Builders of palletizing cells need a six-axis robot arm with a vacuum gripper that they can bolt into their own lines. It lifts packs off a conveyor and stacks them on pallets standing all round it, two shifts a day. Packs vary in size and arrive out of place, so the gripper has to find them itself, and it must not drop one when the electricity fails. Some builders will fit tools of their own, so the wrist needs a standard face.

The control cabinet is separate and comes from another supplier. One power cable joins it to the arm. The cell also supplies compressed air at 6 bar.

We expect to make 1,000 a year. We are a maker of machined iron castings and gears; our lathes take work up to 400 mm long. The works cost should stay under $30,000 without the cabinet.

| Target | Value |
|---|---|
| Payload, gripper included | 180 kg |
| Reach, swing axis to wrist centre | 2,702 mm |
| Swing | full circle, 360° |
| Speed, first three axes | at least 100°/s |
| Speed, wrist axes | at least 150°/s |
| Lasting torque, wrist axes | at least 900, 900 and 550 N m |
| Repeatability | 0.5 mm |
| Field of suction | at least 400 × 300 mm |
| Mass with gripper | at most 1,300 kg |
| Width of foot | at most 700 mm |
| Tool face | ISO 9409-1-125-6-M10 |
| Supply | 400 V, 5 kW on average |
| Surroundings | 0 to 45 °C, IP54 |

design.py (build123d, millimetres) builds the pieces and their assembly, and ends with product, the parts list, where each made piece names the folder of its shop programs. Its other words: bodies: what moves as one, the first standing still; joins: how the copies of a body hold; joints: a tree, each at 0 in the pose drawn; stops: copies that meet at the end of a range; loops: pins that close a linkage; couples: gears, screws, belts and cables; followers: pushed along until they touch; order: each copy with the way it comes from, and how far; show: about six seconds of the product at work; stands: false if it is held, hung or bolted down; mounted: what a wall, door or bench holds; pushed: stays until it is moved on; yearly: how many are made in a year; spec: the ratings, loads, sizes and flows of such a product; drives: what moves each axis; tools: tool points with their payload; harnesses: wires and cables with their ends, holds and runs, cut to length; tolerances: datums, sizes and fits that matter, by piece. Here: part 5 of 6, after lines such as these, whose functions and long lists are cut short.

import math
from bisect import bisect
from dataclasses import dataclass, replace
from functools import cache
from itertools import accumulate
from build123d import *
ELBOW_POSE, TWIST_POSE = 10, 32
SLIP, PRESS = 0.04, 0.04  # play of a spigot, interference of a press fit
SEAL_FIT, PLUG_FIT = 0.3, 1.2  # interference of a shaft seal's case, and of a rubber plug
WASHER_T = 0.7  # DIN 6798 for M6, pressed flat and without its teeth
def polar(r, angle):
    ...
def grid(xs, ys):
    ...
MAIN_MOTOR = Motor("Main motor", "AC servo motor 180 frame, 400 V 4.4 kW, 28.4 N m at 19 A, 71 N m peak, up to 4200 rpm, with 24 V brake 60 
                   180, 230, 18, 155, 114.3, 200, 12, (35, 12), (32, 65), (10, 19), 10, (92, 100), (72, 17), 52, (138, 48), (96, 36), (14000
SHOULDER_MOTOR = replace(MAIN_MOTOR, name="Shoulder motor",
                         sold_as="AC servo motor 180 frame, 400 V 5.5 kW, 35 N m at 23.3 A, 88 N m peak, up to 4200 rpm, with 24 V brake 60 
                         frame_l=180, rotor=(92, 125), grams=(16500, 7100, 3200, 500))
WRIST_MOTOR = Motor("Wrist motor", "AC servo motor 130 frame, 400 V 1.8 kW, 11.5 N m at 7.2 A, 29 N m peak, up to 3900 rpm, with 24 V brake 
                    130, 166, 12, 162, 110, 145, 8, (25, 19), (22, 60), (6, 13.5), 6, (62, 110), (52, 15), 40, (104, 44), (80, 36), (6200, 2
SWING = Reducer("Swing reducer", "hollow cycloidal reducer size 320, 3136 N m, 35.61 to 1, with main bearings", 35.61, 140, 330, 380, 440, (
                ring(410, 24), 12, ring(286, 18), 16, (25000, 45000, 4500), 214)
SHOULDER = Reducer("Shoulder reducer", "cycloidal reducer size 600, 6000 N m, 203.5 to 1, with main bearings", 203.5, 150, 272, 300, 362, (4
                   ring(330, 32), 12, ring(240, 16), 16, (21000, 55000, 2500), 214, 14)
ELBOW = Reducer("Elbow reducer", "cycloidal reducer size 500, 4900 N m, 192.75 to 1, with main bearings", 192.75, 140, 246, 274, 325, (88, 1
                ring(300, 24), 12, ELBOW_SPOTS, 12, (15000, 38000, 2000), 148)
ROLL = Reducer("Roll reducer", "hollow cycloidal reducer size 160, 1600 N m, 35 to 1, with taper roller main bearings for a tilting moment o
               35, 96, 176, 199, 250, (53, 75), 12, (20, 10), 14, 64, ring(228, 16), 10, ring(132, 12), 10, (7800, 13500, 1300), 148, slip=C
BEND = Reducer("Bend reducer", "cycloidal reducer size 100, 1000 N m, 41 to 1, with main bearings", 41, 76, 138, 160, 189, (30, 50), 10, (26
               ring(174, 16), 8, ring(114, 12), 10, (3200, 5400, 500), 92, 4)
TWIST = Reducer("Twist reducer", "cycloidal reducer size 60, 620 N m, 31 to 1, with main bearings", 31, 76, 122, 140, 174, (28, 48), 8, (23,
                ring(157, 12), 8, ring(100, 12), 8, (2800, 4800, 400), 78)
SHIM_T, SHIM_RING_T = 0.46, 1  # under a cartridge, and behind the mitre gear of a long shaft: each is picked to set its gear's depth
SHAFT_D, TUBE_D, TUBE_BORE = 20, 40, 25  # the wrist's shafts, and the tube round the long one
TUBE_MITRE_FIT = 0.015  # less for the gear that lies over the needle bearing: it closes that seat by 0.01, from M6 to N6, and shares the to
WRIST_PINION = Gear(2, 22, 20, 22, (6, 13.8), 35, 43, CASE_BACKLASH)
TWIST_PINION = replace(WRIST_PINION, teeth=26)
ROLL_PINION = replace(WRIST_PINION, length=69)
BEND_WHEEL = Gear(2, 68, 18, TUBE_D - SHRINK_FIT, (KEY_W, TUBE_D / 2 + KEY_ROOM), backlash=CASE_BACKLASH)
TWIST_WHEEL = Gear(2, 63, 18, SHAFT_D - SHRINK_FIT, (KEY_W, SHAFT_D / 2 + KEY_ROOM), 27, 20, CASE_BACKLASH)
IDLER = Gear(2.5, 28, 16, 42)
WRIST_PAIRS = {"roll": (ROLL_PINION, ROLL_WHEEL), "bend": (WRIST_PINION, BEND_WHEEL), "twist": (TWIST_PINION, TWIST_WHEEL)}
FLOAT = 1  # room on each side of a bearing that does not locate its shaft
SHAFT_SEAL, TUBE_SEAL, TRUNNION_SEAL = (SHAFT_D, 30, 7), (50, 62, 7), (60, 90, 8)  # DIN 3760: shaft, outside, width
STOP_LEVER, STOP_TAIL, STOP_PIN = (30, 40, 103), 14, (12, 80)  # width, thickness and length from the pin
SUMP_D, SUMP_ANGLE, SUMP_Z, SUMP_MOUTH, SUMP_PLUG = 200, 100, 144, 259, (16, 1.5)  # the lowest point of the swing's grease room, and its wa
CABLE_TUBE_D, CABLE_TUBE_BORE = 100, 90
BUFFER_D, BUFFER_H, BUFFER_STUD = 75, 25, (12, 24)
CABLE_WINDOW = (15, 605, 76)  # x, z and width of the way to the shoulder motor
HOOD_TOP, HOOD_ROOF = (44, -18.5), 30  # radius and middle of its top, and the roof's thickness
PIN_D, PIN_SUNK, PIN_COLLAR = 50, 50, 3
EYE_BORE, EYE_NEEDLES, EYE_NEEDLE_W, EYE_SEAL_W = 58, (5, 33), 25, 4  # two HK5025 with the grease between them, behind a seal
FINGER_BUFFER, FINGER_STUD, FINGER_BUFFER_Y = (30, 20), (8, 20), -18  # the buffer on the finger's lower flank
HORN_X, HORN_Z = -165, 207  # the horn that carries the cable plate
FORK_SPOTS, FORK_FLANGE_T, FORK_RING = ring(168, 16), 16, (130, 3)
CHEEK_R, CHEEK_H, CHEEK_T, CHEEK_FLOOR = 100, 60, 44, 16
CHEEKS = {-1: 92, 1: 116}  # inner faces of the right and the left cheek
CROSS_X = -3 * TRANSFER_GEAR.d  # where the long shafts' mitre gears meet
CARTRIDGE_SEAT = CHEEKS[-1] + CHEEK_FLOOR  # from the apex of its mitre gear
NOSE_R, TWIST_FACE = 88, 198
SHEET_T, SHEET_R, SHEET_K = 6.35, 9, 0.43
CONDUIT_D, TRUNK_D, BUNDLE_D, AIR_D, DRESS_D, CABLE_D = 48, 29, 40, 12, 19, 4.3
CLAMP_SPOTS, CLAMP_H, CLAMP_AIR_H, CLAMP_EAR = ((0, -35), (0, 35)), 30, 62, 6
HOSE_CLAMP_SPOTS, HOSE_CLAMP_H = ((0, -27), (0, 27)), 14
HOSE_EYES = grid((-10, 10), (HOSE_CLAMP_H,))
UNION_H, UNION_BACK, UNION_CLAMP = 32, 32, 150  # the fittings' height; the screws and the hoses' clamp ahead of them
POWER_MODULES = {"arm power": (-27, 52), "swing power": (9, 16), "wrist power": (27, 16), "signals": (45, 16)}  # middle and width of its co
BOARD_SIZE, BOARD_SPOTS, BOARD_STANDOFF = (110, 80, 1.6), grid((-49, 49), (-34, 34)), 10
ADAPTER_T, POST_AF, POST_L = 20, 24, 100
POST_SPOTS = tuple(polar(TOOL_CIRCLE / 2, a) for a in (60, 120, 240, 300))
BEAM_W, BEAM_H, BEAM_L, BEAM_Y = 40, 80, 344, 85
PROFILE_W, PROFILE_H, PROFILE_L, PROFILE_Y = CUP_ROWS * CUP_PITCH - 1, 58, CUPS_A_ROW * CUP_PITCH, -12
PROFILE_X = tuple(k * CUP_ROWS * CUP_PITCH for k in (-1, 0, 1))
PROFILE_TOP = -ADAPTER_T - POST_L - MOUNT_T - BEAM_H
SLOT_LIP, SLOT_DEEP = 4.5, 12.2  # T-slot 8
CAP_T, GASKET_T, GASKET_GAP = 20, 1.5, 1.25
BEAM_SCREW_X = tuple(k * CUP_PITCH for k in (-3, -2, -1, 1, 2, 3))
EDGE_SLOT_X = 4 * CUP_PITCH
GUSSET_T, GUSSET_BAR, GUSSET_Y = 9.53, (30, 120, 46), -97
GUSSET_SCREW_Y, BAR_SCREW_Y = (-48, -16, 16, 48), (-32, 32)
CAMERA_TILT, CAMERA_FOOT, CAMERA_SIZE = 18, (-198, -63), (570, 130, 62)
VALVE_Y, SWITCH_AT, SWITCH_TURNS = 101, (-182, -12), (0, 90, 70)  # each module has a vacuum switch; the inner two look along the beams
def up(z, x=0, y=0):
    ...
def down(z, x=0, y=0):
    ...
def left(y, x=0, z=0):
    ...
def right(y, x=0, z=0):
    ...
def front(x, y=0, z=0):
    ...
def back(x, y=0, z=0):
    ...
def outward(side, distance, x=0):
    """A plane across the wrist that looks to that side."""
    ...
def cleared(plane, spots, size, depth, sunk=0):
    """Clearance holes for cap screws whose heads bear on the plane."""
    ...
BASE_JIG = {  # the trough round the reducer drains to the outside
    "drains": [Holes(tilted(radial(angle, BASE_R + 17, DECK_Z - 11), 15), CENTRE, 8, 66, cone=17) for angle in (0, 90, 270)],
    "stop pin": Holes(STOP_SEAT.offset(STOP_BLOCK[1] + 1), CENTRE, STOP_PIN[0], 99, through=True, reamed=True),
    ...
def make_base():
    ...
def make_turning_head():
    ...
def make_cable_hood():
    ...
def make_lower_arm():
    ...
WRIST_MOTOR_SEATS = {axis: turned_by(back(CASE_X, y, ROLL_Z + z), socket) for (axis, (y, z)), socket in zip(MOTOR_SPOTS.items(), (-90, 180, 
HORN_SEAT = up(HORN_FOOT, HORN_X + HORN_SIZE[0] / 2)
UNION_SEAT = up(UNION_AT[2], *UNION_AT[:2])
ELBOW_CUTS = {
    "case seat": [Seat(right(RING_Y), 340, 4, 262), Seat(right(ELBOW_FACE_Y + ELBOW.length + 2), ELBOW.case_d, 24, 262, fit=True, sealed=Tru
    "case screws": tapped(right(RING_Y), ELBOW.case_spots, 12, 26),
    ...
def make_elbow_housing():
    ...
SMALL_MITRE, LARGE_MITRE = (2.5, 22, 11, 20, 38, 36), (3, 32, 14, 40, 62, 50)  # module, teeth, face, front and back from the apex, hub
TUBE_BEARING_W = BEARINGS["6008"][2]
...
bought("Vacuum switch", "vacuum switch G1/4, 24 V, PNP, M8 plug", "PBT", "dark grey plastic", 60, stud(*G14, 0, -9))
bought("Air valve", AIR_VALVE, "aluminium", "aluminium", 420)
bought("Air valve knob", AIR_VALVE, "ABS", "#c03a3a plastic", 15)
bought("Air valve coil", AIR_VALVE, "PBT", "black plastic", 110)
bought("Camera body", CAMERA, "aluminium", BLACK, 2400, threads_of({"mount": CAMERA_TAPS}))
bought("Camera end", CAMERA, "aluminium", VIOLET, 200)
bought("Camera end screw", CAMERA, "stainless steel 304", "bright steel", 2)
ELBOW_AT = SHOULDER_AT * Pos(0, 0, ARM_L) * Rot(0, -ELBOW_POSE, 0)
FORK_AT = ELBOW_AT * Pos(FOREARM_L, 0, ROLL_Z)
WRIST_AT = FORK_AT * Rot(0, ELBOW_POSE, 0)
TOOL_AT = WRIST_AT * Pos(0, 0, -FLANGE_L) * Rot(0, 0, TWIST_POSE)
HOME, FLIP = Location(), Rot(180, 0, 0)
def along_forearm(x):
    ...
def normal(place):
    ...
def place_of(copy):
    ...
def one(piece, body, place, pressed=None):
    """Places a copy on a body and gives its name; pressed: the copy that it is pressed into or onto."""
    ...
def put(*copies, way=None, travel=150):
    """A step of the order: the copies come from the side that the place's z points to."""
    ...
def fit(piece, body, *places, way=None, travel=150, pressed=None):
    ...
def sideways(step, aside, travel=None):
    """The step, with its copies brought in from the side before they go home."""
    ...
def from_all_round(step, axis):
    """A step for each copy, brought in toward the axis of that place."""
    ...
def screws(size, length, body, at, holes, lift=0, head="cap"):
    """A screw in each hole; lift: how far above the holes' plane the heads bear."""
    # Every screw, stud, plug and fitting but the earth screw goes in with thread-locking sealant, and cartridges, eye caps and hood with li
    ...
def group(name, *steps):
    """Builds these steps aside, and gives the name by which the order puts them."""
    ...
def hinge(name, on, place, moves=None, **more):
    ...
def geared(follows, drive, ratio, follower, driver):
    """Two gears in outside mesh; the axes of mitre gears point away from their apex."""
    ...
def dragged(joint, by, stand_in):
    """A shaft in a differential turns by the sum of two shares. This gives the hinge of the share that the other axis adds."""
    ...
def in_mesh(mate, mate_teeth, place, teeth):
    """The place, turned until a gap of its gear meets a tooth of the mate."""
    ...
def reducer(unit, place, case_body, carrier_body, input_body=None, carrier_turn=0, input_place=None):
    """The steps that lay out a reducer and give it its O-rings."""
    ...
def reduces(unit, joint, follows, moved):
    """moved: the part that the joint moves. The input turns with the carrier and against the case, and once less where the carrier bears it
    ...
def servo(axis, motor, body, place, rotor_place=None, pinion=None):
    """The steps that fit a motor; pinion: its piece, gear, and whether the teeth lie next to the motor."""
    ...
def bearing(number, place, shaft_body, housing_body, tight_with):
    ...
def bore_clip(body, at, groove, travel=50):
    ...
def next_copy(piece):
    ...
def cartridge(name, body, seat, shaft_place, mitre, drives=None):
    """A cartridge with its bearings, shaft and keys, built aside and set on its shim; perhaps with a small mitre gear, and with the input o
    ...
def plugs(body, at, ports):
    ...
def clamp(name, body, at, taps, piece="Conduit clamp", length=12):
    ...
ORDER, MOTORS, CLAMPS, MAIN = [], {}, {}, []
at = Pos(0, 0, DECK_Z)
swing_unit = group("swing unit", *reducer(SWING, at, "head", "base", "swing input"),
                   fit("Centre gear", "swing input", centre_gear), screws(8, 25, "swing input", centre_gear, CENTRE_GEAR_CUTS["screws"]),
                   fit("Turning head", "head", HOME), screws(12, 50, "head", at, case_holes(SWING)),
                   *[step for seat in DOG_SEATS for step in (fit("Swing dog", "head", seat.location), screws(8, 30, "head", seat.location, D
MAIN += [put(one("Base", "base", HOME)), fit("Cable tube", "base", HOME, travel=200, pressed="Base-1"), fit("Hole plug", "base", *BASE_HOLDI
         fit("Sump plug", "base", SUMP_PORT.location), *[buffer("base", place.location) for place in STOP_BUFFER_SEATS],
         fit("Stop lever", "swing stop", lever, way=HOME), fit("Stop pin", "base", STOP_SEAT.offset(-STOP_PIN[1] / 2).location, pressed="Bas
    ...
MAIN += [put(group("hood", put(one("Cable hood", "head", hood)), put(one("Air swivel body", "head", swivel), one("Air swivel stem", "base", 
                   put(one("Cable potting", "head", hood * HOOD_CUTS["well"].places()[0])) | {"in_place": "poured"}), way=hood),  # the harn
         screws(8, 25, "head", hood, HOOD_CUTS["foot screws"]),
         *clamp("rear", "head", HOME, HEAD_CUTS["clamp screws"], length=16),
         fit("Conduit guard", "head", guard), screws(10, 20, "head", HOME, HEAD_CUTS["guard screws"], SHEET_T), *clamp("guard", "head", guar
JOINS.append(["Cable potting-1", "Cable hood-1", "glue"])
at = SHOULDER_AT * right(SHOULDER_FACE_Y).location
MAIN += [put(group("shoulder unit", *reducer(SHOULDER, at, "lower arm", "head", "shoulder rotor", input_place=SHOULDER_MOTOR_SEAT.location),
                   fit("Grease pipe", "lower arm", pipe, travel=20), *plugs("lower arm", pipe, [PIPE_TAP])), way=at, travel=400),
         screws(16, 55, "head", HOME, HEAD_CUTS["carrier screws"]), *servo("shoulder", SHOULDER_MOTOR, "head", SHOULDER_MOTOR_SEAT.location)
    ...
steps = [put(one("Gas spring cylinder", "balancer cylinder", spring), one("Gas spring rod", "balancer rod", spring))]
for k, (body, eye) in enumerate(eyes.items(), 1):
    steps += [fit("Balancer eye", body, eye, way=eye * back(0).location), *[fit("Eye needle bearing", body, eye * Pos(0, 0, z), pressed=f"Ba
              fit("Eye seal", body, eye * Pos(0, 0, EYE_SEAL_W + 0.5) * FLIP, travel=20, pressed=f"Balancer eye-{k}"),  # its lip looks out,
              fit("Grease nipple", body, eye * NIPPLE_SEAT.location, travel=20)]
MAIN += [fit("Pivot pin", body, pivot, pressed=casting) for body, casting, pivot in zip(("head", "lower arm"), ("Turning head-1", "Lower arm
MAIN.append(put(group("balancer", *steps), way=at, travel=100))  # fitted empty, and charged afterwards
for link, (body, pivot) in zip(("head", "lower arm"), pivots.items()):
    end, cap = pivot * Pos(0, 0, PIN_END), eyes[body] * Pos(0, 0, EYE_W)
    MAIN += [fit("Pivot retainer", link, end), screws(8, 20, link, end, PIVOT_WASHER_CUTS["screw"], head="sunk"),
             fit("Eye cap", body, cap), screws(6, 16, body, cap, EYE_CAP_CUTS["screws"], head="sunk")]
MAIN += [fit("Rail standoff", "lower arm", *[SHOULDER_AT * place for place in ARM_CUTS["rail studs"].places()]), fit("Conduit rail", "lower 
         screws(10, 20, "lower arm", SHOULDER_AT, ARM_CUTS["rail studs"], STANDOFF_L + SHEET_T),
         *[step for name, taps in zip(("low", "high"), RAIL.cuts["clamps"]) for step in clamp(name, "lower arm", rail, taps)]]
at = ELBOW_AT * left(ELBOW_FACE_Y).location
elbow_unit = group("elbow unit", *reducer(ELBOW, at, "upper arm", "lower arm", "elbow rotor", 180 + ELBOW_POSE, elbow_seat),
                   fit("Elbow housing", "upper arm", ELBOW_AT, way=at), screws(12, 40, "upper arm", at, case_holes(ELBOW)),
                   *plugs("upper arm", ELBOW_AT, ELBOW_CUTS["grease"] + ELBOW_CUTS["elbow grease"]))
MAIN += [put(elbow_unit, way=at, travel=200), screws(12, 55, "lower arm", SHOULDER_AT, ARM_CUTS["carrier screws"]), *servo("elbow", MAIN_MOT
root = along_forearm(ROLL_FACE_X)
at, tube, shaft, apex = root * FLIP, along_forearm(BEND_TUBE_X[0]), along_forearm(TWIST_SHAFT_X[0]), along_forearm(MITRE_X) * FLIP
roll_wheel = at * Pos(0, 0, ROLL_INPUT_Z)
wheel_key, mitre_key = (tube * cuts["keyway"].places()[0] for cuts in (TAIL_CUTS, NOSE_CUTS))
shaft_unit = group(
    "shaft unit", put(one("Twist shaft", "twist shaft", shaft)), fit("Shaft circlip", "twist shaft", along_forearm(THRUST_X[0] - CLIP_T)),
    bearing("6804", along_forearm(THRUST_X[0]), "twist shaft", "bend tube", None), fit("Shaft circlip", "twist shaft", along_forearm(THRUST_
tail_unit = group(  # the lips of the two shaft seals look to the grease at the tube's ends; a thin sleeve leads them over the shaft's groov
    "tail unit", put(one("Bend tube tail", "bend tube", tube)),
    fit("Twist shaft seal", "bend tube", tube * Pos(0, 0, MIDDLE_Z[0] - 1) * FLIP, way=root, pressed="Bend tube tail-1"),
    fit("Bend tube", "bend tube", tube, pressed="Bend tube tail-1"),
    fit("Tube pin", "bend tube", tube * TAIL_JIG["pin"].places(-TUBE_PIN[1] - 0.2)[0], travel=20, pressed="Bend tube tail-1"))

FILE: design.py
tube_unit = group(
    "tube unit", put(one("Bend tube nose", "bend tube", tube)),
    fit("Shaft needle bearing", "bend tube", tube * Pos(0, 0, BEND_TUBE_L - NEEDLE_SEAT[1]), pressed="Bend tube nose-1"),
    bearing("6008", root * Pos(0, 0, TIP_BEARING_Z), "bend tube", "forearm", "Bend tube nose-1"), fit("Tube shim", "bend tube", apex * Pos(0, 0, LARGE_MITRE[4]), way=root),
    fit("Parallel key", "bend tube", mitre_key, travel=20, pressed="Bend tube nose-1"),
    fit("Twist shaft seal", "bend tube", tube * Pos(0, 0, INNER_SEAL_Z[1]), way=at, pressed="Bend tube nose-1"), put(shaft_unit, way=at, travel=200),
    fit("Thrust ring", "bend tube", tube * Pos(0, 0, MIDDLE_Z[1]), way=at, travel=700), put(tail_unit, way=at, travel=700),
    fit("Tube pin", "bend tube", tube * NOSE_JIG["pin"].places(-TUBE_PIN[1] - 0.2)[0], travel=20, pressed="Bend tube nose-1"))
JOINS.append(["Bend tube-1", "Bend tube nose-1", "press"])
forearm_unit = group(
    "forearm unit", put(one("Forearm", "forearm", root)), fit("Taper plug", "forearm", root * FOREARM_JIG["drain"].plane.offset(-1).location, travel=20),
    fit("Bend tube seal", "forearm", root * Pos(0, 0, TIP_SEAL_Z), pressed="Forearm-1"), put(tube_unit, way=root, travel=760), bore_clip("forearm", root, FOREARM_CUTS["circlip groove"]),
    fit("Tube mitre gear", "bend tube", apex, way=root, pressed="Bend tube nose-1"),
    fit("Bend tube seal", "forearm", root * Pos(0, 0, ROOT_SEAL_Z) * FLIP, travel=240, pressed="Forearm-1"),
    bearing("6008", root * Pos(0, 0, FLOAT + TUBE_BEARING_W) * FLIP, "bend tube", "forearm", "Bend tube tail-1") | {"travel": 240},
    fit("Tube circlip", "bend tube", at * Pos(0, 0, -FLOAT), travel=220),
    put(group("roll unit", *reducer(ROLL, at, "upper arm", "forearm", "roll input")), way=at, travel=240), screws(10, 100, "forearm", at, carrier_holes(ROLL)),
    fit("Roll wheel", "roll input", roll_wheel), screws(6, 20, "roll input", roll_wheel, ROLL_WHEEL_CUTS["screws"]),
    fit("Tube circlip", "bend tube", along_forearm(BEND_WHEEL_X + BEND_WHEEL.width), way=at, travel=80),
    fit("Parallel key", "bend tube", wheel_key, travel=20, pressed="Bend tube tail-1"), fit("Bend wheel", "bend tube", along_forearm(BEND_WHEEL_X), way=at, pressed="Bend tube tail-1"),
    fit("Shaft circlip", "twist shaft", along_forearm(TWIST_WHEEL_X), way=at, travel=50),
    fit("Shaft circlip", "twist shaft", apex * Pos(0, 0, SMALL_MITRE[4] + SHIM_RING_T), way=root, travel=50),
    fit("Shaft shim", "twist shaft", apex * Pos(0, 0, SMALL_MITRE[4]), way=root, travel=50),
    *[fit("Parallel key", "twist shaft", shaft * key, travel=travel, pressed="Twist shaft-1") for key, travel in zip(TWIST_SHAFT_CUTS["keyways"].places(), (80, 15))],
    fit("Twist wheel", "twist shaft", along_forearm(TWIST_WHEEL_X) * FLIP, way=at, pressed="Twist shaft-1"), fit("Small mitre gear", "twist shaft", apex, way=root, pressed="Twist shaft-1"),
    bearing("6004", along_forearm(TWIST_WHEEL_X - TWIST_WHEEL.length) * FLIP, "twist shaft", "upper arm", None),
    fit("Shaft circlip", "twist shaft", along_forearm(REAR_BEARING_X) * FLIP, travel=20))
hinge("roll input", "upper arm", at)
hinge("bend tube", "forearm", apex)
hinge("twist shaft", "forearm", apex)
reduces(ROLL, "roll", "roll input", "carrier")
MAIN += [put(forearm_unit, way=root, travel=200), screws(10, 35, "upper arm", at, case_holes(ROLL))]

# ---------------------------------------------------------------- axes 5 and 6: fork, gear trains, wrist housing
trains = {}  # each side's four gears, from the cross shaft to the bend axis
for side, teeth in ((1, LARGE_MITRE[1]), (-1, SMALL_MITRE[1])):
    reach = CHEEKS[side] + CHEEK_FLOOR
    trains[side] = [in_mesh(apex, teeth, FORK_AT * outward(side, 0, CROSS_X).location, teeth) * Pos(0, 0, reach)]
    for x in (*IDLER_X[::-1], 0):
        trains[side].append(in_mesh(trains[side][-1], IDLER.teeth, FORK_AT * cheek_floor(side, x).location, IDLER.teeth))
bend_at, twist_at = WRIST_AT * right(CHEEKS[1]).location, WRIST_AT * Pos(0, 0, -TWIST_FACE)
twist_input = in_mesh(trains[-1][-1] * Pos(0, 0, -CARTRIDGE_SEAT), SMALL_MITRE[1], WRIST_AT * FLIP, SMALL_MITRE[1]) * Pos(0, 0, CARTRIDGE_SEAT)
wrist_head = group(
    "wrist head", put(one("Wrist housing", "wrist", WRIST_AT)), *cartridge("twist input", "wrist", WRIST_AT * down(-CARTRIDGE_SEAT).location, twist_input, True, (TWIST, twist_at)),
    put(group("twist unit", *reducer(TWIST, twist_at, "wrist", "flange", carrier_turn=TWIST_POSE)), way=twist_at * FLIP),
    screws(8, 35, "wrist", twist_at, case_holes(TWIST)),
    put(group("bend unit", *reducer(BEND, bend_at, "wrist", "forearm", carrier_turn=ELBOW_POSE)), way=bend_at * FLIP),
    screws(8, 35, "wrist", bend_at, case_holes(BEND)),
    bearing("6912", WRIST_AT * TRUNNION_SEAT.location, "forearm", "wrist", "Wrist housing-1"), bore_clip("wrist", WRIST_AT, WRIST_CUTS["circlip groove"]),
    fit("Trunnion seal", "wrist", WRIST_AT * left(-NOSE_R).location, way=WRIST_AT * TRUNNION_SEAT.location, pressed="Wrist housing-1"),
    fit("Tool flange", "flange", TOOL_AT, way=TOOL_AT * FLIP), screws(8, 30, "flange", TOOL_AT, TOOL_FLANGE_CUTS["carrier screws"]),
    *plugs("wrist", WRIST_AT, WRIST_CUTS["grease"]), *plugs("flange", TOOL_AT, TOOL_FLANGE_CUTS["grease"]))
steps = [put(one("Wrist fork", "forearm", FORK_AT)), fit("Fork O-ring", "forearm", FORK_AT * FORK_CUTS["neck groove"].middle), fit("Taper plug", "forearm", FORK_AT * FORK_PORT.location),
         fit("Trunnion O-ring", "forearm", FORK_AT * TRUNNION_RING.plane.offset(-TRUNNION_RING.width / 2).location), put(wrist_head, way=FORK_AT * FLIP, travel=260)]
for side, axis in ((1, "bend"), (-1, "twist")):
    names = [f"{axis} {part}" for part in ("cross shaft", "first idler", "second idler", "trunnion")]
    gears = {}
    for name, x, place in ((names[0], CROSS_X, trains[side][0]), (names[3], 0, trains[side][3])):
        steps += cartridge(name, "forearm", FORK_AT * cheek_floor(side, x).location, place, side < 0, (BEND, bend_at) if name == "bend trunnion" else None)
    if side > 0:  # the large gear comes through the open neck, and a draw bolt through the empty right bore pulls it on to its shaft's collar
        steps += [sideways(fit("Large mitre gear", names[0], trains[side][0] * Pos(0, 0, -CHEEKS[side] - CHEEK_FLOOR), way=bend_at, travel=48, pressed="Cross shaft-2"), normal(at) * 160),
                  screws(10, 25, "forearm", FORK_AT, FORK_CUTS["carrier screws"])]
    for name, place in zip(names, trains[side]):
        if "idler" in name:
            gears[name] = next_copy("Idler gear")
            hinge(name, "forearm", place)
            steps += [fit("Idler pin", "forearm", place, pressed="Wrist fork-1"),
                      put(group(name, put(one("Idler gear", name, place * Pos(0, 0, GEAR_TOP - IDLER.width))),
                                bearing("6204", place * Pos(0, 0, IDLER_BEARING_Z), "forearm", name, gears[name])), way=place),
                      fit("Shaft circlip", "forearm", place * Pos(0, 0, GEAR_TOP), travel=20)]
        else:
            gears[name] = next_copy("Transfer gear")
            shaft = next(copy for copy in BODIES[name] if copy.startswith("Cross shaft"))
            steps += [fit("Transfer gear", name, place * Pos(0, 0, GEAR_TOP) * FLIP, way=place, pressed=shaft), fit("Shaft circlip", name, place * Pos(0, 0, GEAR_TOP), travel=20)]
    rim = FORK_AT * outward(side, CHEEKS[side] + CHEEK_T).location
    cover = rim * Pos(0, 0, GASKET_GAP)
    steps += [fit("Cover gasket", "forearm", rim), fit("Wrist cover", "forearm", cover), screws(5, 16, "forearm", cover, COVER_CUTS["screws"], head="sunk"),
              *plugs("forearm", cover, [COVER_CUTS["grease"]])]
    if side > 0:
        reduces(BEND, "bend", names[3], "case")
    else:
        reduces(TWIST, "twist", "twist input", "carrier")
        geared(names[3], "twist input", 1, "Small mitre gear-4", "Small mitre gear-2")
        geared(dragged("twist input", "bend", "Twist reducer main bearing"), "bend", -1, "Small mitre gear-2", "Small mitre gear-4")  # the wrist rolls one gear round the other
    for follows, drive in zip(names[2::-1], names[::-1]):
        geared(follows, drive, 1, gears[follows], gears[drive])
geared("bend tube", "bend cross shaft", 1, "Tube mitre gear-1", "Large mitre gear-1")
geared("twist shaft", "twist cross shaft", 1, "Small mitre gear-1", "Small mitre gear-3")
MAIN += [put(group("wrist", *steps), way=root),
         *from_all_round(screws(8, 30, "forearm", FORK_AT, FORK_CUTS["neck screws"], FORK_FLANGE_T), root),
         *clamp("wrist", "forearm", cover, COVER_CUTS["clamp screws"], "Hose clamp", 16)]

# ---------------------------------------------------------------- wrist motors, and the brackets on the elbow
for axis, wheel, drive, pinion in (("twist", "Twist wheel-1", "twist shaft", ("Twist pinion", TWIST_PINION, True)), ("bend", "Bend wheel-1", "bend tube", ("Wrist pinion", WRIST_PINION, False)),
                                   ("roll", "Roll wheel-1", "roll input", ("Roll pinion", ROLL_PINION, False))):
    seat, copy = ELBOW_AT * WRIST_MOTOR_SEATS[axis].location, next_copy(pinion[0])
    few, many = (gear.teeth for gear in WRIST_PAIRS[axis])
    steps = servo(axis, WRIST_MOTOR, "upper arm", seat, in_mesh(place_of(wheel), many, seat, few), pinion)
    MAIN += [sideways(step, normal(ELBOW_AT) * 400, travel) for step, travel in zip(steps, (110, 290))]
    geared(f"{axis} rotor", drive, many / few, copy, wheel)
    if axis != "roll":  # the forearm carries the long shafts round with it
        geared(dragged(f"{axis} rotor", "roll", "Wrist motor bearing"), "roll", many / few, copy, wheel)
plate = ELBOW_AT * front(HORN_X - SHEET_T).location
bracket = ELBOW_AT * UNION_SEAT.location * Pos(-UNION_BACK, 0, 0) * Rot(0, 0, 90)
horn = ELBOW_AT * HORN_SEAT.location
MAIN += [fit("Cable horn", "upper arm", horn), screws(8, 60, "upper arm", horn, HORN_CUTS["foot screws"]),
         put(group("cable plate", put(one("Cable plate", "upper arm", plate)), *clamp("elbow", "upper arm", plate, CABLE_PLATE.cuts["clamp"])), way=plate * FLIP),
         screws(10, 20, "upper arm", horn, HORN_CUTS["plate screws"], SHEET_T),
         fit("Union bracket", "upper arm", bracket), screws(6, 16, "upper arm", ELBOW_AT, ELBOW_CUTS["union screws"], SHEET_T),
         fit("Air union", "upper arm", bracket * UNION_BRACKET.cuts["union"].places()[0]), fit("User socket", "upper arm", bracket * UNION_BRACKET.cuts["socket"].places()[0]),
         fit("Data socket", "upper arm", bracket * UNION_BRACKET.cuts["data"].places()[0]), *clamp("forearm", "upper arm", bracket, UNION_BRACKET.cuts["clamp"], "Hose clamp")]

# ---------------------------------------------------------------- connector plate with the encoder board
window, cuts = BASE_JIG["plate screws"].plane.location, CONNECTOR_PLATE.cuts
plate = window * Pos(0, 0, GASKET_GAP)
MAIN += [fit("Plate gasket", "base", window),
         put(group("connector plate", put(one("Connector plate", "base", plate)),
                   fit("Power socket", "base", plate * cuts["power socket"].plane.location), screws(4, 10, "base", plate, cuts["power socket"], 4),
                   fit("Air union", "base", plate * cuts["union"].places()[0]), fit("User socket", "base", plate * cuts["socket"].places()[0]),
                   fit("Data socket", "base", plate * cuts["data"].places()[0]), fit("Board standoff", "base", *[plate * place for place in cuts["board"].places()]),
                   fit("Encoder board", "base", plate * cuts["board"].plane.offset(BOARD_STANDOFF).location),
                   screws(3, 6, "base", plate, cuts["board"], BOARD_STANDOFF + BOARD_SIZE[2])), way=plate),
         screws(6, 16, "base", HOME, BASE_JIG["plate screws"], GASKET_GAP + SHEET_T)]

# ---------------------------------------------------------------- gripper
profiles = []

slot_nuts = grid(BEAM_SCREW_X, (-BEAM_Y, BEAM_Y)) + grid((-EDGE_SLOT_X, EDGE_SLOT_X), [GUSSET_Y + y for y in BAR_SCREW_Y]) + tuple((-EDGE_SLOT_X, VALVE_Y + y) for _, y in VALVE_SPOTS)
for k, x in enumerate(PROFILE_X):
    at = TOOL_AT * right(PROFILE_Y, x, PROFILE_TOP - PROFILE_H / 2).location
    cups, port = [at * place for place in PROFILE_CUTS["cups"].places()], at * PROFILE_CUTS["gauge port"].places()[0]
    steps = [put(one("Suction profile", "flange", at)),
             fit("Slot nut", "flange", *[TOOL_AT * Pos(u, v, PROFILE_TOP - SLOT_LIP) for u, v in slot_nuts if abs(u - x) < PROFILE_W / 2], way=at, travel=PROFILE_L),
             put(*[one(piece, "flange", cup * FLIP) for cup in cups for piece in ("Cup fitting", "Suction cup")], way=cups[0], travel=20),
             fit("Vacuum switch", "flange", port * Rot(0, 0, SWITCH_TURNS[k]))]
    for turn_round, piece in ((0, "Cap plug"), (180, "Ejector")):
        end = at * Rot(0, turn_round, 0) * Pos(0, 0, PROFILE_L / 2)
        cap = end * Pos(0, 0, GASKET_GAP)
        steps += [fit("Cap gasket", "flange", end), fit("End cap", "flange", cap), screws(6, 25, "flange", cap, END_CAP_CUTS["screws"]),
                  fit(piece, "flange", cap * END_CAP_CUTS["port"].places()[0])]
    profiles.append(group(f"suction module {k + 1}", *steps))
steps = [put(profiles[1]), put(profiles[0], way=TOOL_AT * back(0).location), put(profiles[2], way=TOOL_AT * front(0).location)]
for y in (-BEAM_Y, BEAM_Y):
    beam = TOOL_AT * front(0, y, PROFILE_TOP + BEAM_H / 2).location
    steps += [fit("Gripper beam", "flange", beam, way=TOOL_AT), screws(8, 80, "flange", beam, BEAM_CUTS["slot screws"])]
steps += clamp("gripper", "flange", place_of("Gripper beam-1"), BEAM_CUTS["clamp screws"], "Hose clamp", 16)
for side in (-1, 1):
    bar = TOOL_AT * Pos(side * EDGE_SLOT_X, GUSSET_Y, PROFILE_TOP) * Rot(0, 0, 90 - 90 * side)
    steps += [fit("Gusset bar", "flange", bar), screws(8, 45, "flange", bar, GUSSET_BAR_CUTS["slot screws"]),
              fit("Camera gusset", "flange", TOOL_AT * front(side * CAMERA_BAR_X - GUSSET_T / 2).location, way=bar * front(0).location),
              screws(6, 20, "flange", bar, GUSSET_BAR_CUTS["gusset screws"], GUSSET_T)]
valve = TOOL_AT * Pos(-EDGE_SLOT_X, VALVE_Y, PROFILE_TOP)
bar = TOOL_AT * Plane((0, *CAMERA_FOOT), (1, 0, 0), (0, *polar(1, 180 + CAMERA_TILT))).location
camera = bar * Pos(0, 0, GUSSET_T + STANDOFF_L)
camera_ends = [camera * Rot(0, 0, a) * front(CAMERA_SIZE[0] / 2 - CAMERA_END, 0, CAMERA_SIZE[2] / 2).location for a in (0, 180)]
steps += [put(*[one(piece, "flange", valve) for piece in ("Air valve", "Air valve knob", "Air valve coil")], way=valve),
          screws(8, 20, "flange", valve, cleared(up(9), VALVE_SPOTS, 8, 9)),
          fit("Camera bar", "flange", bar), screws(5, 20, "flange", bar, CAMERA_BAR.cuts["ends"]),
          put(group("camera", put(one("Camera body", "flange", camera), *[one("Camera end", "flange", end) for end in camera_ends],
                                  *[one("Camera end screw", "flange", end * Pos(x, y, CAMERA_END - 4)) for end in camera_ends for x, y in CAMERA_END_SPOTS]),
                    fit("Standoff", "flange", *[camera * place for place in CAMERA_TAPS.places()])), way=bar),
          screws(10, 25, "flange", bar, CAMERA_BAR.cuts["posts"])]
mount, below = TOOL_AT * Pos(0, 0, PROFILE_TOP + BEAM_H), TOOL_AT * FLIP
MAIN += [fit("Tool dowel", "flange", TOOL_AT * TOOL_FLANGE_CUTS["pin hole"].places(-12)[0], pressed="Tool flange-1"),
         put(group("adapter", put(one("Gripper adapter", "flange", TOOL_AT)),
                   fit("Gripper post", "flange", *[TOOL_AT * Pos(x, y, -ADAPTER_T) * FLIP for x, y in POST_SPOTS]),
                   screws(10, 25, "flange", TOOL_AT, ADAPTER_CUTS["post screws"])), way=below),
         screws(10, 35, "flange", TOOL_AT, TOOL_FLANGE_CUTS["tool screws"], ADAPTER_T),
         fit("Mount plate", "flange", mount, way=below), screws(10, 25, "flange", mount, MOUNT_PLATE.cuts["posts"]),
         put(group("suction head", *steps), way=below, travel=250), sideways(screws(8, 25, "flange", mount, MOUNT_PLATE.cuts["beams"]), normal(TOOL_AT * front(0).location) * 120)]
ORDER += MAIN
for name in ("Cap screw M12x55", "Countersunk screw M6x16", "Countersunk screw M5x16"):  # the screws of the elbow hub, the eye caps and the wrist covers are painted over
    PIECES[name]["finish"] = BLUE


# ================================================================ wiring
# The controller stands in a cabinet of its own, with the fuses, the six servo stages that guard their motors against overload, the brake outputs
# and the stop circuit, which lets the motors slow the arm, then cuts the stages and drops the brakes. Its one cable ends at the Power socket, whose frame's PE terminal goes to the base's earth screw.
# The rails that come in there:
#   400 V from each servo stage. The windings give 1.5 N m an ampere (1.6 at the wrist), so that no motor makes more than 365 V at its axis's top speed.
#     Axis 1: 16 A (40 at the peak) by 40 A contacts and 6 mm2. Axis 2: 23 A (58) and axis 3: 19 A (47), by 70 A contacts and 10 mm2. All three have M40 plugs.
#     Axes 4 to 6: 6.3 A (15) by 16 A contacts, 1.5 mm2 and M23 plugs
#   24 V from each brake output, 1.1 A and 0.7 A: a pair in the motor's cable
#   5 V, 0.75 A, and six data pairs by the socket's screened module to the Encoder board, and from there, with 3.6 V from its cell, to the encoders' M12 sockets.
#     Supply, cell and data share one screened cable of three twisted pairs to each encoder; the board's screen plane is earthed by its four standoffs
#   24 V, 1.2 A, from the controller's I/O through the two User sockets: camera (0.85 A), air valve (output, 0.13 A), three vacuum switches (inputs).
#     These 24 lines lie in four more such cables, whose screens end on the M23 shells; the glands there have four-hole inserts
# The camera's Ethernet has a Cat5e cable of its own, through the two Data sockets.
# Air at 6 bar goes through the base's Air union, the Air swivel on the swing axis and the elbow's Air union to the valve, and from there to the three ejectors.
# Outside the castings each motor has a jacketed and screened cable, on which its plug's gland seals. The jackets end in the Cable potting, where their screens join PE.
# Only in the shut room under it do the cores go on as single wires for 600 V, in a loose braid: no such jacket would bear the swing's twist.
MAIN_AXES = ("swing", "shoulder", "elbow", "roll", "bend", "twist")
ENCODER_NETS = {axis: ("+5V_ENC", "GND", "VBAT", f"D{n}+", f"D{n}-", "SCREEN") for n, axis in enumerate(MAIN_AXES, 1)}
LINK_NETS = ("+5V", "GND", *(net for nets in ENCODER_NETS.values() for net in nets[3:]))
USER_NETS = {"+24V": 0.85, "0V": 0.85, "VALVE": 0.13, "VALVE 0V": 0.13}
USER_NETS |= {f"SWITCH{k} {line}": 0.05 for k in (1, 2, 3) for line in ("24V", "0V", "OUT")}
USER_NETS |= {f"SPARE{pin}": 0 for pin in range(len(USER_NETS) + 1, 25)}
MOTOR_PINS = (1, 2, 6, 3, 4, 5)  # U, V, W, PE and the brake in a motor's power socket
FINE_WIRE, ETHERNET = "0.25 mm2 flex PTFE 600 V", {"kind": "Cat5e screened robot cable, two pairs", "d": CABLE_D}
SIGNAL_CABLE = {"kind": "3x2x0.25 screened twisted pair robot cable 600 V", "d": 4.8}
MOTOR_LEADS = {  # mm2, amps, the cable's diameter; the module and first contact of its phases, and of its brake
    "swing": (6, 16, 13, ("swing power", 1), ("swing power", 4)), "shoulder": (10, 23, 15, ("arm power", 1), ("swing power", 6)),
    "elbow": (10, 19, 15, ("arm power", 4), ("wrist power", 10)),
    **{axis: (1.5, 6.3, 8.8, ("wrist power", 1 + 3 * k), ("wrist power", 12 + 2 * k)) for k, axis in enumerate(MAIN_AXES[3:])}}
COLOURS = ("white", "brown", "green", "yellow", "grey", "pink", "blue", "red", "black", "violet", "orange")


def on(frame, *point):
    return [round(v, 1) for v in (frame * Pos(*point)).position]


def way_on(frame, *way):
    return xyz(((frame * Pos(*way)).position - frame.position).normalized())


def end_at(copy, mouth, by, **more):
    place = place_of(copy) * mouth.location
    return {"on": copy, "by": by, "at": xyz(place.position), "out": xyz(normal(place)), **more}


def held(name, height=CLAMP_H, aside=0):
    return {"by": CLAMPS[name], "at": on(place_of(CLAMPS[name]), 0, aside, height), "along": way_on(place_of(CLAMPS[name]), 1, 0, 0)}


def breakout(frame, point, way):
    return {"at": on(frame, *point), "along": way_on(frame, *way)}


def covered(cover, *via):
    return {"via": list(via), "cover": cover}


def user_cable(end, first, pins):
    """The user lines from the first on, to these pins of a plug on the gripper."""
    return {"kind": f"{len(pins)}x0.14 robot cable", "d": 3.5, "from": "user", "to": end,
            "cores": [[net, str(first + k + 1), str(pin), COLOURS[k], amps] for k, (pin, (net, amps)) in enumerate(zip(pins, list(USER_NETS.items())[first:]))]}


def data_pair(axis, start, end, first):
    """An encoder's twisted pair and the drain wire of its screen, on three pins from the first on."""
    return {"kind": "2x0.14 screened twisted pair robot cable 600 V", "d": CABLE_D, "from": start, "to": end,
            "cores": [[net, str(pin), str(pin), colour, 0.02] for pin, (net, colour) in enumerate(zip(ENCODER_NETS[axis][3:], ("white", "brown", "screen")), first)]}


def encoder_cable(axis):
    colours = (*COLOURS[:5], "screen")
    return SIGNAL_CABLE | {"from": f"{axis} board", "to": f"{axis} encoder",
                           "cores": [[net, str(k), str(k), colours[k - 1], 0.12 if k < 4 else 0.02] for k, net in enumerate(ENCODER_NETS[axis], 1)]}


def user_trunk(first):
    """Six of the user lines, from socket to socket."""
    return SIGNAL_CABLE | {"from": "user in", "to": "user out",
                           "cores": [[net, str(first + k + 1), str(first + k + 1), COLOURS[k], amps] for k, (net, amps) in enumerate(list(USER_NETS.items())[first:first + 6])]}


def motor_cores(n, axis):
    """Net, where it starts, size, colour and amps of U, V, W, PE and the brake's pair."""
    size, amps, _, (module, first), (brake_module, brake_first) = MOTOR_LEADS[axis]
    return [*((f"{phase}{n + 1}", f"{module}.{first + k}", size, colour, amps) for k, (phase, colour) in enumerate(zip("UVW", ("brown", "black", "grey")))),
            ("PE", "earth splice.1", size, "green-yellow", 0),
            *((f"BRAKE{n + 1}{pole}", f"{brake_module}.{brake_first + k}", 0.5, colour, 1.1 if n < 3 else 0.7) for k, (pole, colour) in enumerate(zip("+-", ("red", "blue"))))]


def motor_wires(n, axis):
    return [[net, start, f"jackets.{6 * n + k}", f"{size} mm2 flex PTFE 600 V {colour}", amps] for k, (net, start, size, colour, amps) in enumerate(motor_cores(n, axis), 1)]


def motor_cable(n, axis):
    size, _, d, *_ = MOTOR_LEADS[axis]
    return {"kind": f"4x{size}+2x0.5 screened robot cable 600 V", "d": d, "from": "jackets", "to": f"{axis} motor",
            "cores": [[net, str(6 * n + k), str(pin), f"{colour} {mm2} mm2", amps] for k, (pin, (net, _, mm2, colour, amps)) in enumerate(zip(MOTOR_PINS, motor_cores(n, axis)), 1)]}


def contacts(module, count, amps):
    return end_at("Power socket-1", down(-12, POWER_MODULES[module][0]), f"heavy-duty {count}", drawn="Power socket-1", amps=amps, fitted_in_place=True,
                  keyed="a module in the socket's frame") | {"on": "Connector plate-1"}


BEFORE, BEHIND = up(FEED_THROUGH[0]), down(-FEED_THROUGH[1])
ARM_CLAMPS = ("base", "rear", "guard", "low", "high", "elbow")
GREY_CONDUIT = "grey conduit 36"
POTTING = place_of("Cable potting-1")
arm_harness = {
    "name": "Arm", "after": "Data socket-1",
    "ends": {"arm power": contacts("arm power", 7, 70), "swing power": contacts("swing power", 7, 40), "wrist power": contacts("wrist power", 20, 16), "signals": contacts("signals", 20, 4),
             "earth": end_at("Earth lock washer-1", back(0), "ring M6", row=[0, 0, -1]), "earth splice": {"by": "splice", **breakout(HOME, (-300, -40, 70), (0, -1, 0))},
             "jackets": {"by": "strip", "body": "head", **breakout(POTTING, (0, 0, 4 - HOOD_ROOF), (0, 0, 1))},
             "link": {"board": "Encoder board-1", "ref": "J1"},
             "user in": end_at("User socket-2", BEHIND, "M23 26"), "user out": end_at("User socket-1", BEFORE, "M23 26"),
             "data in": end_at("Data socket-2", BEHIND, "M12 4"), "data out": end_at("Data socket-1", BEFORE, "M12 4"),
             **{f"{axis} board": {"board": "Encoder board-1", "ref": f"J{n + 2}", "keyed": "numbered sleeve"} for n, axis in enumerate(MAIN_AXES)},
             **{f"{axis} {part}": end_at(fixed[2 * k], motor.socket(not k), plug, keyed="cut to length, numbered sleeve")
                for axis, (motor, _, fixed, _) in MOTORS.items() for k, (part, plug) in enumerate((("motor", f"M{motor.plug} 6"), ("encoder", "M12 8")))}},
    "holds": {**{name: held(name) for name in ARM_CLAMPS}, "axis": {"by": "Cable potting-1", **breakout(POTTING, (0, 0, -10), (0, 0, 1))},
              "box": breakout(HOME, (-236, 0, 48), (1, 0, 0)), "board": breakout(HOME, (-305, 115, 75), (0, 0, -1)),
              "far side": breakout(HOME, (CABLE_WINDOW[0], 200, CABLE_WINDOW[1] + 15), (0.15, 1, 0)),
              "horn": breakout(ELBOW_AT, (-132, -95, 244), (0.2, 1, 0.2))},
    "runs": [covered("ties", "arm power", 260, "box"), covered("ties", "swing power", 240, "box"), covered("ties", "wrist power", 230, "box"),
             covered("sleeve", "user in", 175, "box"), ["data in", 175, "box"],
             covered("braid", "link", 135, "signals"), covered("ties", "box", 90, "earth splice"), ["earth splice", 90, "earth"],
             covered("ties", "board", 170, "box"), *([f"{axis} board", length, "board"] for axis, length in zip(MAIN_AXES, (145, 130, 115, 140, 120, 105))),  # with slack to open the plate and change the cell
             covered("braid", "box", 46, "base", 650, [-90, 0, 52], [-26, 0, 140], "jackets"), ["jackets", 16, "axis"],
             ["axis", 340, [-60, -105, 645], "swing motor"], ["axis", 290, [-50, -40, 650], [-70, -160, 640], "swing encoder"],
             covered("braid", "axis", 275, [-18, 60, 628], "far side"), ["far side", 190, "shoulder motor"], ["far side", 330, "shoulder encoder"],
             covered("braid", "axis", 410, [-65, 45, 625], [-130, 90, 570], [-190, 92, 492], "rear"),
             covered(GREY_CONDUIT, "rear", 680, [-348, -40, 465], [-275, -210, 440], [-120, -305, 400], "guard", 820, [200, -330, 480], [315, -335, 720], "low", 441, "high",
                     860, on(ELBOW_AT, 0, -310, -60), on(ELBOW_AT, -20, -300, 160), on(ELBOW_AT, -110, -250, 245), "elbow"),
             covered("braid", "elbow", 56, "horn"),
             ["horn", 395, on(ELBOW_AT, -135, 90, 215), "elbow motor"], ["horn", 465, on(ELBOW_AT, -115, 130, 205), "elbow encoder"],
             *(["horn", length, f"{axis} {part}"] for axis, *lengths in (("roll", 335, 275), ("bend", 205, 105), ("twist", 340, 275)) for part, length in zip(("motor", "encoder"), lengths)),
             covered("sleeve", "horn", 440, on(ELBOW_AT, -70, -60, 370), on(ELBOW_AT, 60, -55, 490), "user out"),
             ["horn", 510, on(ELBOW_AT, -80, -40, 380), on(ELBOW_AT, 40, -20, 505), "data out"]],
    "wires": [["PE", "arm power.7", "earth splice.1", "10 mm2 flex green-yellow", 0], ["PE", "earth splice.1", "earth.1", "10 mm2 flex green-yellow", 0],
              *(wire for n, axis in enumerate(MAIN_AXES) for wire in motor_wires(n, axis)),
              *([net, f"signals.{k}", f"link.{k}", f"{FINE_WIRE} {COLOURS[k]}", 0.75] for k, net in enumerate(LINK_NETS[:2], 1))],
    "cables": [ETHERNET | {"from": "data in", "to": "data out"}, *(data_pair(axis, "signals", "link", 3 * n + 3) for n, axis in enumerate(MAIN_AXES)),
               *(encoder_cable(axis) for axis in MAIN_AXES), *(user_trunk(first) for first in range(0, len(USER_NETS), 6)), *(motor_cable(n, axis) for n, axis in enumerate(MAIN_AXES))],
}
for end in ("elbow motor", "elbow encoder"):  # angled plugs
    arm_harness["ends"][end]["exit"] = way_on(ELBOW_AT, 0, 0, 1)
arm_harness["ends"]["swing motor"]["exit"] = [0, 0, 1]
for axis in MAIN_AXES[:3]:  # the M40 shells go on once their cables are through the hood
    arm_harness["ends"][f"{axis} motor"]["fitted_in_place"] = True
AIR_HOSE = {"kind": "blue PU hose 12x8", "d": AIR_D, "from": "inlet", "to": "outlet"}
air_riser = {  # it stands still, and its sleeve keeps the trunk off it
    "name": "Air riser", "after": "Cable tube seal-1",
    "ends": {"inlet": end_at("Air union-2", BEHIND, "fitting"), "outlet": end_at("Air swivel stem-1", SWIVEL_MOUTH, "fitting")}, "holds": {"base": held("base", CLAMP_AIR_H)},
    "runs": [["inlet", 255, [-320, -70, 50], [-250, -10, 22], "base"], covered("sleeve", "base", 630, [-60, 0, 25], [0, 0, 130], "outlet")], "cables": [AIR_HOSE],
}
air_line = {
    "name": "Air line", "after": "Data socket-1",
    "ends": {"inlet": end_at("Air swivel body-1", up(FEED_THROUGH[0] + 6), "fitting"), "outlet": end_at("Air union-1", BEFORE, "fitting")},
    "holds": {name: held(name, CLAMP_AIR_H) for name in ARM_CLAMPS[1:]},
    "runs": [["inlet", 410, [-65, 55, 665], [-190, 100, 590], "rear",
              685, [-351, -40, 502], [-280, -215, 474], [-122, -310, 432], "guard", 810, [185, -350, 500], [310, -368, 720], "low", 441, "high",
              895, on(ELBOW_AT, 5, -345, -60), on(ELBOW_AT, -5, -335, 180), on(ELBOW_AT, -85, -255, 265), "elbow",
              730, on(ELBOW_AT, -195, -20, 300), on(ELBOW_AT, -125, -10, 450), on(ELBOW_AT, 60, -45, 525), "outlet"]],
    "cables": [AIR_HOSE],
}


def dress(start, lead, side):
    """The holds and the run of one of the two hoses to the gripper, with a loop beside the forearm for axis 4 and one over the gripper for axes 5 and 6."""
    apart = side * HOSE_EYES[1][0]
    forearm = [on(ELBOW_AT, x + apart, y, z + apart) for x, y, z in ((490, 5, 500), (545, 140, 445), (610, 300, 410), (700, 270, 400), (720, 110, 405), (815, -20, 405), (930, -120, 350))]
    wrist = [on(TOOL_AT, x + apart, y, z + way * apart) for x, y, z, way in ((-40, -150, 120, 1), (70, -125, 50, 1), (160, -85, -40, 0), (90, -125, -115, -1), (-60, -145, -112, -1))]
    clamps = {name: held(name, HOSE_CLAMP_H, apart) for name in ("forearm", "wrist", "gripper")}
    return clamps, covered("conduit 14", start, lead, "forearm", 1260, *forearm, "wrist", 1070, *wrist, "gripper")


holds, run = dress("union", 126, -1)
gripper_air = {"name": "Gripper air", "ends": {"union": end_at("Air union-1", BEHIND, "fitting"), "valve": end_at("Air valve-1", VALVE_INLET, "fitting")},
               "holds": holds, "runs": [run, ["gripper", 170, "valve"]], "cables": [{"kind": "black PU hose 12x8", "d": AIR_D, "from": "union", "to": "valve"}]}
holds, run = dress("user", 63, 1)

gripper_signals = {
    "name": "Gripper signals",
    "ends": {"user": end_at("User socket-1", BEHIND, "M23 26"), "data": end_at("Data socket-1", BEHIND, "M12 4"),
             "valve": end_at("Air valve coil-1", VALVE_PLUG, "M8 4", keyed="numbered sleeve"),
             **{f"switch {k}": end_at(f"Vacuum switch-{k}", SWITCH_PORT, "M8 4", keyed="numbered sleeve") for k in (1, 2, 3)},
             "camera": end_at("Camera body-1", CAMERA_PLUG, "M12 5"), "camera data": end_at("Camera body-1", CAMERA_DATA, "M12 4")},
    "holds": holds,
    "runs": [run, ["data", 105, "forearm"], ["gripper", 265, on(TOOL_AT, -170, 60, -90), "valve"], ["gripper", 240, on(TOOL_AT, -140, 30, -140), "switch 1"],
             ["gripper", 180, on(TOOL_AT, -160, -25, -140), "switch 2"],
             ["gripper", 385, on(TOOL_AT, -160, 0, -130), on(TOOL_AT, -90, 35, -185), on(TOOL_AT, 0, 30, -190), "switch 3"],
             ["gripper", 340, on(TOOL_AT, -160, -60, -50), on(TOOL_AT, -130, -170, -10), "camera"],
             ["gripper", 390, on(TOOL_AT, -165, -55, -45), on(TOOL_AT, -110, -160, 5), "camera data"]],
    "cables": [user_cable("camera", 0, (1, 3)), user_cable("valve", 2, (4, 3)), *(user_cable(f"switch {k}", 1 + 3 * k, (1, 3, 4)) for k in (1, 2, 3)),
               ETHERNET | {"d": 6.5, "from": "data", "to": "camera data"}],  # with a heavy jacket for the wrist's loops
}
ejector_lines = [{"name": f"Ejector line {k}", "ends": {"valve": end_at("Air valve-1", port, "fitting"), "ejector": end_at(f"Ejector-{k}", EJECTOR_PORT, "fitting")},
                  "runs": [["valve", length, "ejector"]], "cables": [{"kind": "blue PU hose 8x5", "d": 8, "from": "valve", "to": "ejector"}]}
                 for k, (port, length) in enumerate(zip(VALVE_OUTLETS, (160, 290, 440)), 1)]
HARNESSES = [arm_harness, air_riser, air_line, gripper_air, gripper_signals, *ejector_lines]


def copies(name, piece):
    return [place * piece for place in PLACES[name]]


if __name__ == "__main__":
    assembly = Compound(children=[
        *copies("Swing reducer case", make_reducer_case(SWING)),  # Swing reducer case
        *copies("Swing reducer carrier", make_reducer_carrier(SWING)),  # Swing reducer carrier
        *copies("Swing reducer input", make_reducer_input(SWING)),  # Swing reducer input
        *copies("Swing reducer main bearing", make_main_bearing(SWING)),  # Swing reducer main bearing
        *copies("Swing reducer lip seal", make_lip_seal(SWING.carrier_d - SLIP, SWING.carrier_d + 10, 7)),  # Swing reducer lip seal
        *copies("Swing reducer O-ring", make_o_ring(SWING.case_d - 5, 3)),  # Swing reducer O-ring
        *copies("Carrier O-ring 214", make_o_ring(SWING.face_ring, 2)),  # Carrier O-ring 214
        *copies("Centre gear", make_centre_gear()),  # Centre gear
        *copies("Turning head", make_turning_head()),  # Turning head
        *copies("Swing dog", make_swing_dog()),  # Swing dog
        *copies("Base", make_base()),  # Base
        *copies("Cable tube", make_cable_tube()),  # Cable tube
        *copies("Stop lever", make_stop_lever()),  # Stop lever
        *copies("Stop pin", make_dowel(*STOP_PIN)),  # Stop pin
        *copies("Sump plug", make_taper_plug(SUMP_PLUG[0], 10, 8)),  # Sump plug
        *copies("Trunk clamp", make_clamp(TRUNK_D, CLAMP_H, CLAMP_SPOTS, CLAMP_AIR_H)),  # Trunk clamp
        *copies("Earth lock washer", band(6.4, 11, 0, WASHER_T)),  # Earth lock washer
        *copies("Cable tube seal", make_lip_seal(CABLE_TUBE_D, 120 + SEAL_FIT, 12)),  # Cable tube seal
        *copies("Grease plug", make_screw_plug(10, 8, 14, 3, 5, 5)),  # Grease plug
        *copies("Main motor stator", make_motor_stator(MAIN_MOTOR)),  # Main motor stator
        *copies("Main motor brake", make_motor_brake(MAIN_MOTOR)),  # Main motor brake
        *copies("Main motor encoder", make_motor_encoder(MAIN_MOTOR)),  # Main motor encoder
        *copies("Main motor bearing", make_motor_bearing(MAIN_MOTOR)),  # Main motor bearing
        *copies("Main motor shaft seal", make_lip_seal(MAIN_MOTOR.collar[0], MAIN_MOTOR.seal_d, 7)),  # Main motor shaft seal
        *copies("Main motor rotor", make_motor_rotor(MAIN_MOTOR)),  # Main motor rotor
        *copies("Motor O-ring 119", make_o_ring(MAIN_MOTOR.o_ring, 2)),  # Motor O-ring 119
        *copies("Swing pinion", make_swing_pinion()),  # Swing pinion
        *copies("Swing pinion retainer", make_swing_pinion_retainer()),  # Swing pinion retainer
        *copies("Buffer stud", make_buffer_stud(BUFFER_D, *BUFFER_STUD)),  # Buffer stud
        *copies("Buffer pad", make_buffer_pad(BUFFER_D, BUFFER_H)),  # Buffer pad
        *copies("Finger buffer stud", make_buffer_stud(FINGER_BUFFER[0], *FINGER_STUD)),  # Finger buffer stud
        *copies("Finger buffer pad", make_buffer_pad(*FINGER_BUFFER)),  # Finger buffer pad
        *copies("Window grommet", make_window_grommet()),  # Window grommet
        *copies("Cable hood", make_cable_hood()),  # Cable hood
        *copies("Cable potting", make_cable_potting()),  # Cable potting
        *copies("Air swivel body", make_air_swivel_body()),  # Air swivel body
        *copies("Air swivel stem", make_air_swivel_stem()),  # Air swivel stem
        *copies("Conduit clamp", make_clamp(CONDUIT_D, CLAMP_H, CLAMP_SPOTS, CLAMP_AIR_H)),  # Conduit clamp
        *copies("Conduit guard", make_conduit_guard()),  # Conduit guard
        *copies("Shoulder reducer case", make_reducer_case(SHOULDER)),  # Shoulder reducer case
        *copies("Shoulder reducer carrier", make_reducer_carrier(SHOULDER)),  # Shoulder reducer carrier
        *copies("Shoulder reducer input", make_reducer_input(SHOULDER)),  # Shoulder reducer input
        *copies("Shoulder reducer main bearing", make_main_bearing(SHOULDER)),  # Shoulder reducer main bearing
        *copies("Shoulder reducer lip seal", make_lip_seal(SHOULDER.carrier_d - SLIP, SHOULDER.carrier_d + 10, 7)),  # Shoulder reducer lip seal
        *copies("Shoulder reducer O-ring", make_o_ring(SHOULDER.case_d - 5, 3)),  # Shoulder reducer O-ring
        *copies("Grease pipe", make_grease_pipe()),  # Grease pipe
        *copies("Shoulder motor stator", make_motor_stator(SHOULDER_MOTOR)),  # Shoulder motor stator
        *copies("Shoulder motor brake", make_motor_brake(SHOULDER_MOTOR)),  # Shoulder motor brake
        *copies("Shoulder motor encoder", make_motor_encoder(SHOULDER_MOTOR)),  # Shoulder motor encoder
        *copies("Shoulder motor bearing", make_motor_bearing(SHOULDER_MOTOR)),  # Shoulder motor bearing
        *copies("Shoulder motor shaft seal", make_lip_seal(SHOULDER_MOTOR.collar[0], SHOULDER_MOTOR.seal_d, 7)),  # Shoulder motor shaft seal
        *copies("Shoulder motor rotor", make_motor_rotor(SHOULDER_MOTOR)),  # Shoulder motor rotor
        *copies("Lower arm", make_lower_arm()),  # Lower arm
        *copies("Core hole cap", make_core_hole_cap()),  # Core hole cap
        *copies("Hole plug", make_hole_plug()),  # Hole plug
        *copies("Gas spring cylinder", make_gas_spring_cylinder()),  # Gas spring cylinder
        *copies("Gas spring rod", make_gas_spring_rod()),  # Gas spring rod
        *copies("Balancer eye", make_balancer_eye()),  # Balancer eye
        *copies("Eye needle bearing", band(PIN_D, EYE_BORE, 0, EYE_NEEDLE_W)),  # Eye needle bearing
        *copies("Eye seal", make_lip_seal(PIN_D - 0.03, EYE_BORE + SEAL_FIT, EYE_SEAL_W)),  # Eye seal
        *copies("Grease nipple", make_grease_nipple_nipple()),  # Grease nipple
        *copies("Pivot pin", make_pivot_pin()),  # Pivot pin
        *copies("Pivot retainer", make_pivot_retainer()),  # Pivot retainer
        *copies("Eye cap", make_eye_cap()),  # Eye cap
        *copies("Standoff", make_standoff()),  # Standoff
        *copies("Rail standoff", make_standoff()),  # Rail standoff
        *copies("Conduit rail", make_conduit_rail()),  # Conduit rail
        *copies("Elbow reducer case", make_reducer_case(ELBOW)),  # Elbow reducer case
        *copies("Elbow reducer carrier", make_reducer_carrier(ELBOW)),  # Elbow reducer carrier
        *copies("Elbow reducer input", make_reducer_input(ELBOW)),  # Elbow reducer input
        *copies("Elbow reducer main bearing", make_main_bearing(ELBOW)),  # Elbow reducer main bearing
        *copies("Elbow reducer lip seal", make_lip_seal(ELBOW.carrier_d - SLIP, ELBOW.carrier_d + 10, 7)),  # Elbow reducer lip seal
        *copies("Elbow reducer O-ring", make_o_ring(ELBOW.case_d - 5, 3)),  # Elbow reducer O-ring
        *copies("Carrier O-ring 148", make_o_ring(ELBOW.face_ring, 2)),  # Carrier O-ring 148
        *copies("Elbow housing", make_elbow_housing()),  # Elbow housing
        *copies("Bearing 6004 inner ring", make_bearing_ring("6004", inner=True)),  # Bearing 6004 inner ring
        *copies("Bearing 6004 outer ring", make_bearing_ring("6004", inner=False)),  # Bearing 6004 outer ring
        *copies("Forearm", make_forearm()),  # Forearm
        *copies("Bearing 6008 inner ring", make_bearing_ring("6008", inner=True)),  # Bearing 6008 inner ring
        *copies("Bearing 6008 outer ring", make_bearing_ring("6008", inner=False)),  # Bearing 6008 outer ring
        *copies("Bend tube", make_bend_tube()),  # Bend tube
        *copies("Bend tube tail", make_bend_tube_tail()),  # Bend tube tail
        *copies("Bend tube nose", make_bend_tube_nose()),  # Bend tube nose
        *copies("Tube pin", make_dowel(*TUBE_PIN)),  # Tube pin
        *copies("Bend tube seal", make_shaft_seal(*TUBE_SEAL)),  # Bend tube seal
        *copies("Twist shaft seal", make_shaft_seal(*SHAFT_SEAL)),  # Twist shaft seal
        *copies("Bearing 6804 inner ring", make_bearing_ring("6804", inner=True)),  # Bearing 6804 inner ring
        *copies("Bearing 6804 outer ring", make_bearing_ring("6804", inner=False)),  # Bearing 6804 outer ring
        *copies("Thrust ring", band(THRUST_RING[0], TUBE_D - 0.2, 0, THRUST_RING[1])),  # Thrust ring
        *copies("Bore circlip 68", make_bore_circlip(68)),  # Bore circlip 68
        *copies("Tube circlip", make_circlip(TUBE_CLIP_D, TUBE_CLIP_T, 4.4)),  # Tube circlip
        *copies("Tube shim", band(TUBE_D + 0.1, 50, 0, SHIM_RING_T)),  # Tube shim
        *copies("Shaft shim", band(SHAFT_D + 0.1, 28, 0, SHIM_RING_T)),  # Shaft shim
        *copies("Shaft needle bearing", band(SHAFT_D + 0.04, 26, 0, 16)),  # Shaft needle bearing
        *copies("Roll reducer case", make_reducer_case(ROLL)),  # Roll reducer case
        *copies("Roll reducer carrier", make_reducer_carrier(ROLL)),  # Roll reducer carrier
        *copies("Roll reducer input", make_reducer_input(ROLL)),  # Roll reducer input
        *copies("Roll reducer main bearing", make_main_bearing(ROLL)),  # Roll reducer main bearing
        *copies("Roll reducer lip seal", make_lip_seal(ROLL.carrier_d - ROLL.slip, ROLL.carrier_d + 10, 7)),  # Roll reducer lip seal
        *copies("Roll reducer O-ring", make_o_ring(ROLL.case_d - 5, 3)),  # Roll reducer O-ring
        *copies("Roll wheel", make_roll_wheel()),  # Roll wheel
        *copies("Parallel key", make_key()),  # Parallel key
        *copies("Bend wheel", make_bend_wheel()),  # Bend wheel
        *copies("Tube mitre gear", make_mitre_gear(LARGE_MITRE, TUBE_D, TUBE_MITRE_FIT)),  # Tube mitre gear
        *copies("Twist shaft", make_twist_shaft()),  # Twist shaft
        *copies("Shaft circlip", make_circlip(CLIP_D, CLIP_T, 2.6)),  # Shaft circlip
        *copies("Twist wheel", make_twist_wheel()),  # Twist wheel
        *copies("Small mitre gear", make_mitre_gear(SMALL_MITRE, SHAFT_D)),  # Small mitre gear
        *copies("Wrist housing", make_wrist_housing()),  # Wrist housing
        *copies("Bearing cartridge", make_bearing_cartridge()),  # Bearing cartridge
        *copies("Cartridge shim", make_cartridge_shim()),  # Cartridge shim
        *copies("Bearing spacer", make_bearing_spacer()),  # Bearing spacer
        *copies("Cross shaft", make_cross_shaft()),  # Cross shaft
        *copies("Twist reducer case", make_reducer_case(TWIST)),  # Twist reducer case
        *copies("Twist reducer carrier", make_reducer_carrier(TWIST)),  # Twist reducer carrier
        *copies("Twist reducer input", make_reducer_input(TWIST)),  # Twist reducer input
        *copies("Twist reducer main bearing", make_main_bearing(TWIST)),  # Twist reducer main bearing
        *copies("Twist reducer lip seal", make_lip_seal(TWIST.carrier_d - SLIP, TWIST.carrier_d + 10, 7)),  # Twist reducer lip seal
